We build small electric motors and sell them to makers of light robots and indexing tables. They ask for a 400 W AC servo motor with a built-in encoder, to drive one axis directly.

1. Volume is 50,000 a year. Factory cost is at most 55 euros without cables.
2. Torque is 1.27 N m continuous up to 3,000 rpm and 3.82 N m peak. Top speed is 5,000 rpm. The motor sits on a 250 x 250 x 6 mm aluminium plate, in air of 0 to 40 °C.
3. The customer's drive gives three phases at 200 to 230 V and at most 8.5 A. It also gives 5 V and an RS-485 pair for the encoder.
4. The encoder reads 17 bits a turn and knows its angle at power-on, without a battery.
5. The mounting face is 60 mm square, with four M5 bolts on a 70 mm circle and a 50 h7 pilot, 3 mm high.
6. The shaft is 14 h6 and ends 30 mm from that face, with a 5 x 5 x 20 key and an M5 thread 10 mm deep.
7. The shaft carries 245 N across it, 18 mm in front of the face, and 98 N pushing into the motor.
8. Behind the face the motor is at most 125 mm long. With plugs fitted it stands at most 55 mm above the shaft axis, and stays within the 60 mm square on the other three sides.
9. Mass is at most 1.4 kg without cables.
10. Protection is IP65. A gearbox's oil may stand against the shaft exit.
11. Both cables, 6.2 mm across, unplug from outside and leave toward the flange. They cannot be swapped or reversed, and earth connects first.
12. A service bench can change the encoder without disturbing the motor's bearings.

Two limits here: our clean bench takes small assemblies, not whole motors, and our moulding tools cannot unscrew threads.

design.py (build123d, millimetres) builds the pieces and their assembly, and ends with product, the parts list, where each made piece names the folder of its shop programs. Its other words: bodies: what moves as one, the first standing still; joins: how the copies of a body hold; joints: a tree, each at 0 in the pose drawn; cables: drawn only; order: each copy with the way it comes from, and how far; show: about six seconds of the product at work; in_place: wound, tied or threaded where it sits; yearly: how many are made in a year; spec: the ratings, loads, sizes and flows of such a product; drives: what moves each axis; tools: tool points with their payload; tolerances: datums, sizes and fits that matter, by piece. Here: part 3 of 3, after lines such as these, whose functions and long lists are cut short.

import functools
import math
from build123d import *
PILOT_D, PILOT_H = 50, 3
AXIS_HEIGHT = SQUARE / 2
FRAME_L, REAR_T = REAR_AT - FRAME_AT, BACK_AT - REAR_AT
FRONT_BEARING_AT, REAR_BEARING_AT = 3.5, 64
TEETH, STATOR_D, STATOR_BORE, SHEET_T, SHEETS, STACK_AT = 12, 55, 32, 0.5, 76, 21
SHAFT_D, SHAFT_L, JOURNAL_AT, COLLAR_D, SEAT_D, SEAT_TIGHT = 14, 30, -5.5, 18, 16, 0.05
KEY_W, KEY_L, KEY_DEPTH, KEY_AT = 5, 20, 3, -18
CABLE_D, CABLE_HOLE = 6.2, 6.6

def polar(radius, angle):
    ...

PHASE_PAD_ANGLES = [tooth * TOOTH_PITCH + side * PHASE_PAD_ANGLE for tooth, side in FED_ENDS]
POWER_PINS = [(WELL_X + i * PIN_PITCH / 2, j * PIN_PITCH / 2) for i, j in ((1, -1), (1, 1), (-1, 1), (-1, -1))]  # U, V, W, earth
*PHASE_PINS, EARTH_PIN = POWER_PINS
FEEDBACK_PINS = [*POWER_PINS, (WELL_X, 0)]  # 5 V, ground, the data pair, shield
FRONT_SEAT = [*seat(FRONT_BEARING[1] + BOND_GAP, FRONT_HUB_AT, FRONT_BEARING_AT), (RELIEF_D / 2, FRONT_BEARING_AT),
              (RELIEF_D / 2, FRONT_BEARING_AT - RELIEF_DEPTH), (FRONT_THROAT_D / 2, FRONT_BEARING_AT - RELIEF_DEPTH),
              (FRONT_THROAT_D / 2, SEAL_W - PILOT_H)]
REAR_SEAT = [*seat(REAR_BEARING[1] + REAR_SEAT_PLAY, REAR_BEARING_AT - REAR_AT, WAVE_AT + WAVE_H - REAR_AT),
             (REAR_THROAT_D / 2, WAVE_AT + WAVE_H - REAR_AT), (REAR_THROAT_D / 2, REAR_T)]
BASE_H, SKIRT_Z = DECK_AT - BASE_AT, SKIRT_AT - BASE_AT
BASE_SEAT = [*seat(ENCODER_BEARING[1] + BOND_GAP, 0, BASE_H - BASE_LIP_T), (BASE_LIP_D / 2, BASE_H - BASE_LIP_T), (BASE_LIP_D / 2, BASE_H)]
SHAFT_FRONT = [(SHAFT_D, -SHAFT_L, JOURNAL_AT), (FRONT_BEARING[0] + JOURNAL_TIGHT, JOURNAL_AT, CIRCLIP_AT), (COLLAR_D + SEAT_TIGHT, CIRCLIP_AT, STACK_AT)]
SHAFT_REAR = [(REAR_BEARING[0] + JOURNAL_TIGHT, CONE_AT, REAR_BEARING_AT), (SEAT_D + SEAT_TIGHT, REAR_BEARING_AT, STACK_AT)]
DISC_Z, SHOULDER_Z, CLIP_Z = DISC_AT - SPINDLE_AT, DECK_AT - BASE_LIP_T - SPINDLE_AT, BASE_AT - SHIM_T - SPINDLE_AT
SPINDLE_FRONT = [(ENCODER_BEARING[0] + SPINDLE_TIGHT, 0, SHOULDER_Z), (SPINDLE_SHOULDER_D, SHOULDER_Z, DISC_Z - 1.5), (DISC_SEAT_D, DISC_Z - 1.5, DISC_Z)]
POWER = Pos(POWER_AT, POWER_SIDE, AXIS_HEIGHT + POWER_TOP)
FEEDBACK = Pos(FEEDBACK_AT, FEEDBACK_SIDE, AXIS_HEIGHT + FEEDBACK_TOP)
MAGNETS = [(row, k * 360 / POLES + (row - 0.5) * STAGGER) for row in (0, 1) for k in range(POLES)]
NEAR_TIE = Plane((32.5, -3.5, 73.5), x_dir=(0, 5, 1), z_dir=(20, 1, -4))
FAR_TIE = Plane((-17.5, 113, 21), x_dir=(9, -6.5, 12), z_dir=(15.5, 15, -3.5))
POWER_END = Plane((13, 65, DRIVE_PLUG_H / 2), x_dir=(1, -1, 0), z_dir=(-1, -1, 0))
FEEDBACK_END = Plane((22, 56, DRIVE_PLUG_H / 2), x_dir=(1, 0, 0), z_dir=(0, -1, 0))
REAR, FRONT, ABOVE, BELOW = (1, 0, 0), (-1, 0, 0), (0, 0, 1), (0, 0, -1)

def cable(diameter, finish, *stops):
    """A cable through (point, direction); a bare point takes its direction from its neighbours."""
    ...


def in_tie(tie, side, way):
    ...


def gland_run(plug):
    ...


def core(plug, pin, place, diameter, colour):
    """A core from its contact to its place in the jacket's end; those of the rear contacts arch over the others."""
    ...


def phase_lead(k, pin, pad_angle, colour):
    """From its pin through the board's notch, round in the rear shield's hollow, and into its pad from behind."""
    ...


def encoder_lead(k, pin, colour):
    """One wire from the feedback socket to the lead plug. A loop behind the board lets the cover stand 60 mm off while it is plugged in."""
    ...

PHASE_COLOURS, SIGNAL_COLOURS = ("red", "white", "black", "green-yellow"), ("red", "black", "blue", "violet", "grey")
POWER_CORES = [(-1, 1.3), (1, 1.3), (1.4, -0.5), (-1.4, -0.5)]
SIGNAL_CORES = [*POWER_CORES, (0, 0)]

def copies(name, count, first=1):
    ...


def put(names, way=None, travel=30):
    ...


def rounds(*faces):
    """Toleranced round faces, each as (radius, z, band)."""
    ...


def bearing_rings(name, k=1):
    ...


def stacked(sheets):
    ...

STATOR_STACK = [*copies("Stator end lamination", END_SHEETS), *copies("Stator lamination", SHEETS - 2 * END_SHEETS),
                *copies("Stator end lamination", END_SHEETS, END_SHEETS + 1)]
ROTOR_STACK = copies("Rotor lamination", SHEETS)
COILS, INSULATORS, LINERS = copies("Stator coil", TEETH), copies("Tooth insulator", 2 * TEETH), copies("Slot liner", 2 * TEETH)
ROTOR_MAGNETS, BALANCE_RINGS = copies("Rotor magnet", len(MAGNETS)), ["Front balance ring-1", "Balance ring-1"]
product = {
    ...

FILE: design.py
    # Rails, both from the drive in its cabinet, which also holds the fuses, the overload trip and the emergency stop:
    #   three phases, 200 to 230 V, 2.6 A rated, 8.5 A at most: power cable, power plug and socket, three leads, connection board, 12 coils in star
    #   earth: the power cable's fourth core, earth pin, earth tag, earth screw, frame
    #   5 V, 0.15 A, and the RS-485 pair: feedback cable, feedback plug and socket, five-wire lead, encoder board with line driver and emitter,
    #   socket strip and stacking header, detector board
    "cables": [
        cable(CABLE_D, "black plastic", *gland_run(POWER), in_tie(NEAR_TIE, -1, -1), (8.5, -3, 81.5), (-7, 7, 78.5), (-17.5, 20.5, 72),
              (-31, 50, 56), (-31.5, 75, 40), in_tie(FAR_TIE, -1, 1), (-1, 124.5, 18), (18.5, 119, 20.5), (29, 100.5, 16), (25.5, 82.5, 9.5),
              (tuple(POWER_END.origin), tuple(POWER_END.z_dir))),
        cable(CABLE_D, "black rubber", *gland_run(FEEDBACK), (65, 9.5, 70), (49, 6.5, 70.5), in_tie(NEAR_TIE, 1, -1), (11, 1, 71.5), (-8, 5.5, 67),
              (-26, 15.5, 61.5), (-31.5, 28, 57), (-27, 50.5, 50), (-25, 75.5, 39.5), in_tie(FAR_TIE, 1, 1), (14, 118, 15), (25.5, 114, 13),
              (33.5, 104, 10.5), (35, 90.5, 10), (tuple(FEEDBACK_END.origin), tuple(FEEDBACK_END.z_dir))),
        *[core(POWER, *wire, 1.3, colour) for *wire, colour in zip(POWER_PINS, POWER_CORES, PHASE_COLOURS)],
        *[core(FEEDBACK, *wire, 0.8, colour) for *wire, colour in zip(FEEDBACK_PINS, SIGNAL_CORES, SIGNAL_COLOURS)],
        *[phase_lead(k, *lead) for k, lead in enumerate(zip(PHASE_PINS, PHASE_PAD_ANGLES, PHASE_COLOURS))],
        *[encoder_lead(k, *wire) for k, wire in enumerate(zip(FEEDBACK_PINS, SIGNAL_COLOURS))],
    ],
    "order": [
        # the core lies opened out flat while it is insulated and wound, with 1.8 mm or more between the coils; it is drawn shut
        {"group": "wound stator", "steps": [
            *stacked(STATOR_STACK),
            *[put(INSULATORS[k:TEETH:2], FRONT, 10) for k in (0, 1)], *[put(INSULATORS[TEETH + k::2], REAR, 10) for k in (0, 1)],
            put(LINERS[:TEETH], REAR, 50), put(LINERS[TEETH:], REAR, 50),
            *[{"put": COILS[k::4], "in_place": "wound"} for k in range(4)],  # three nozzles wind at once
            put("Connection board-1", REAR, 10)]},
        {"group": "frame", "steps": [put("Stator frame-1"), put("Stator dowel-1", ABOVE, 10)]},
        {"group": "power socket", "steps": [
            put(copies("Socket pin", 3)), put("Power socket-1", ABOVE, 10),  # moulded on
            put(copies("Short thread insert", 4), ABOVE, 10)]},
        {"group": "earth contact", "steps": [put("Earth tag-1"), put("Earth pin-1", ABOVE, 10)]},
        # the three leads go through window and notch before the socket is seated, and are soldered on the board's open rear face
        {"group": "framed stator", "steps": [
            put("@wound stator"), put("@frame", FRONT, 65), put("@earth contact", ABOVE), put("Earth screw with thread lock-1", ABOVE),
            put("@power socket", ABOVE), put(copies("Socket screw with thread lock", 2), ABOVE)]},
        {"group": "front packet", "steps": stacked(ROTOR_STACK[:SHEETS // 2])},
        {"group": "rear packet", "steps": stacked(ROTOR_STACK[SHEETS // 2:])},
        {"group": "rotor", "steps": [
            put("Rotor shaft-1"), put("@front packet", REAR, 65), put("@rear packet", REAR, 65), put("Front balance ring-1", FRONT, 55),
            *[put(magnet, (0, *polar(1, angle)), 10) for magnet, (_, angle) in zip(ROTOR_MAGNETS, MAGNETS)],
            put("Balance ring-1", REAR), {"put": ["Magnet band-1"], "in_place": "wound"}, put(bearing_rings("Rear"), REAR)]},
        {"group": "front end", "steps": [put("Front shield-1"), put(bearing_rings("Front"), REAR), put("Circlip-1", REAR), put("O-ring-1", REAR)]},
        {"group": "rear end", "steps": [put("Rear shield-1"), put("O-ring-2", FRONT, 10)]},
        {"group": "detector", "steps": [
            put("Detector board-1"), *[put(part, REAR, 10) for part in ("Detector chip-1", "Stacking header-1", "Reticle-1")]]},
        {"group": "main board", "steps": [put("Encoder board-1"), put(["Emitter-1", "Socket strip-1"], FRONT), put(["Lead socket-1", "Line driver-1"], REAR)]},
        # the encoder is closed and tested before it goes on the motor
        {"group": "encoder", "steps": [
            put("Encoder base-1"), put(copies("Detector dowel", 2), REAR), put(bearing_rings("Encoder", 2), FRONT), put("Encoder shaft-1", REAR),
            put("Preload spring-1", FRONT), put(bearing_rings("Encoder"), FRONT), put("Spindle shim-1", FRONT), put("Spindle circlip-1", FRONT),
            put("@detector", REAR), put(copies("Detector screw with thread lock", 2), REAR), put("Code disc-1", REAR),
            put("Dust ring-1", REAR), put("@main board", REAR), put(copies("Board screw with thread lock", 3), REAR)]},
        {"group": "feedback socket", "steps": [put(copies("Socket pin", 5, 4)), put("Feedback socket-1", ABOVE, 10)]},  # moulded on
        {"group": "cover", "steps": [
            put("Encoder cover-1"), put(copies("Thread insert", 4), ABOVE, 10), put("@feedback socket", ABOVE, 10), put("Cover gasket-1", FRONT, 10)]},
        # nut, bush and shell are threaded on the cable before its contacts are crimped, and then slid home
        {"group": "power plug", "steps": [
            put("Power plug insert-1"), put(copies("Plug contact", 4), ABOVE), put("Plug shell-1", ABOVE), put("Plug gasket-1", BELOW),
            put("Cable bush-1", FRONT), put("Gland nut-1", FRONT)]},
        {"group": "feedback plug", "steps": [
            put("Feedback plug insert-1"), put(copies("Plug contact", 5, 5), ABOVE), put("Plug shell-2", ABOVE), put("Plug gasket-2", BELOW),
            put("Cable bush-2", FRONT), put("Gland nut-2", FRONT)]},
        # the motor is built on its rotor; a sleeve through the seal's seat presses the front end on by the bearing's inner ring
        put("@rotor"), put("@front end", FRONT, 50), put("Shaft circlip-1", FRONT, 40),
        # the shaft's output end now stands on the anvil, in a collet, so that no bearing takes the force that seats the encoder's cone
        put("@framed stator", REAR, 75), put("Wave washer-1", REAR), put("@rear end", REAR),
        # all washers come captive on their screws
        put(copies("Washer", 4), REAR), put(copies("Spring lock washer", 4), REAR), put(copies("Tie screw", 4), REAR, 80),
        put("Leaf spring-1", REAR), put(copies("Base screw with thread lock", 2), REAR),
        put("@encoder", REAR), put("Centre screw with thread lock-1", REAR, 40),
        put("Base screw with thread lock-3", (0, -1, 0)), put("Base screw with thread lock-4", (0, 1, 0)),
        put("Lead plug-1", BELOW, 5), put("@cover", REAR, 40),
        put(copies("Washer", 4, 5), REAR, 40), put(copies("Spring lock washer", 4, 5), REAR, 40), put(copies("Cover screw", 4), REAR, 50),
        put("@power plug", ABOVE), put(copies("Plug washer", 4), ABOVE), put(copies("Power plug screw with thread lock", 4), ABOVE),
        put("@feedback plug", ABOVE), put(copies("Feedback plug screw with thread lock", 4), ABOVE),
        put("Shaft seal-1", FRONT, 40), put("Parallel key-1", ABOVE, 10),
        put(["Drive power plug-1", "Drive feedback plug-1"], ABOVE),
        {"put": ["Wide cable tie-1", "Narrow cable tie-1"], "in_place": "tied"},
    ],

    # bearing and stator seats are drawn at the middle of their bands (the motor's journals are k5), pilot and shaft end at their nominal size
    "tolerances": {
        "Front shield": rounds((FRONT_SEAT[1][0], FRONT_BEARING_AT + 4, "JS6"), (PILOT_D / 2, -PILOT_H / 2, "h7")),
        "Rear shield": rounds((REAR_SEAT[1][0], 0, "JS6")),
        "Stator frame": rounds((STATOR_D / 2, FRAME_L / 2, "JS7")),
        "Rotor shaft": rounds((SHAFT_D / 2, KEY_AT, "h6"), (SHAFT_FRONT[1][0] / 2, FRONT_BEARING_AT + 4, "js5"),
                              (SHAFT_REAR[0][0] / 2, REAR_BEARING_AT + 4, "js5")),
        "Encoder shaft": rounds((SPINDLE_FRONT[0][0] / 2, SHOULDER_Z - 3, "js5")),
        "Encoder base": rounds((BASE_SEAT[1][0], BASE_H / 2, "JS6")),
    },
    "show": [{"move": {"shaft": 90}, "seconds": 0.8}, {"move": {"shaft": 180}, "seconds": 0.8},
             {"move": {"shaft": 1080}, "seconds": 2.4, "steady": True}, {"move": {"shaft": 0}, "seconds": 2}],
    "spec": {"grams": 1200, "volts": 230, "watts": 400, "ip": 65, "rpm": 5000, "celsius": [0, 40],
             "mates": [["Front shield-1", "PCD 70"], ["Rotor shaft-1", "M5"]],
             "loads": [{"on": "Rotor shaft-1", "newtons": 245, "way": [0, 0, -1], "at": [KEY_AT, 0, AXIS_HEIGHT]},
                       {"on": "Rotor shaft-1", "newtons": 98, "way": [1, 0, 0], "at": [-SHAFT_L, 0, AXIS_HEIGHT]},
                       {"joint": "shaft", "newton_metres": 3.82}]},
}
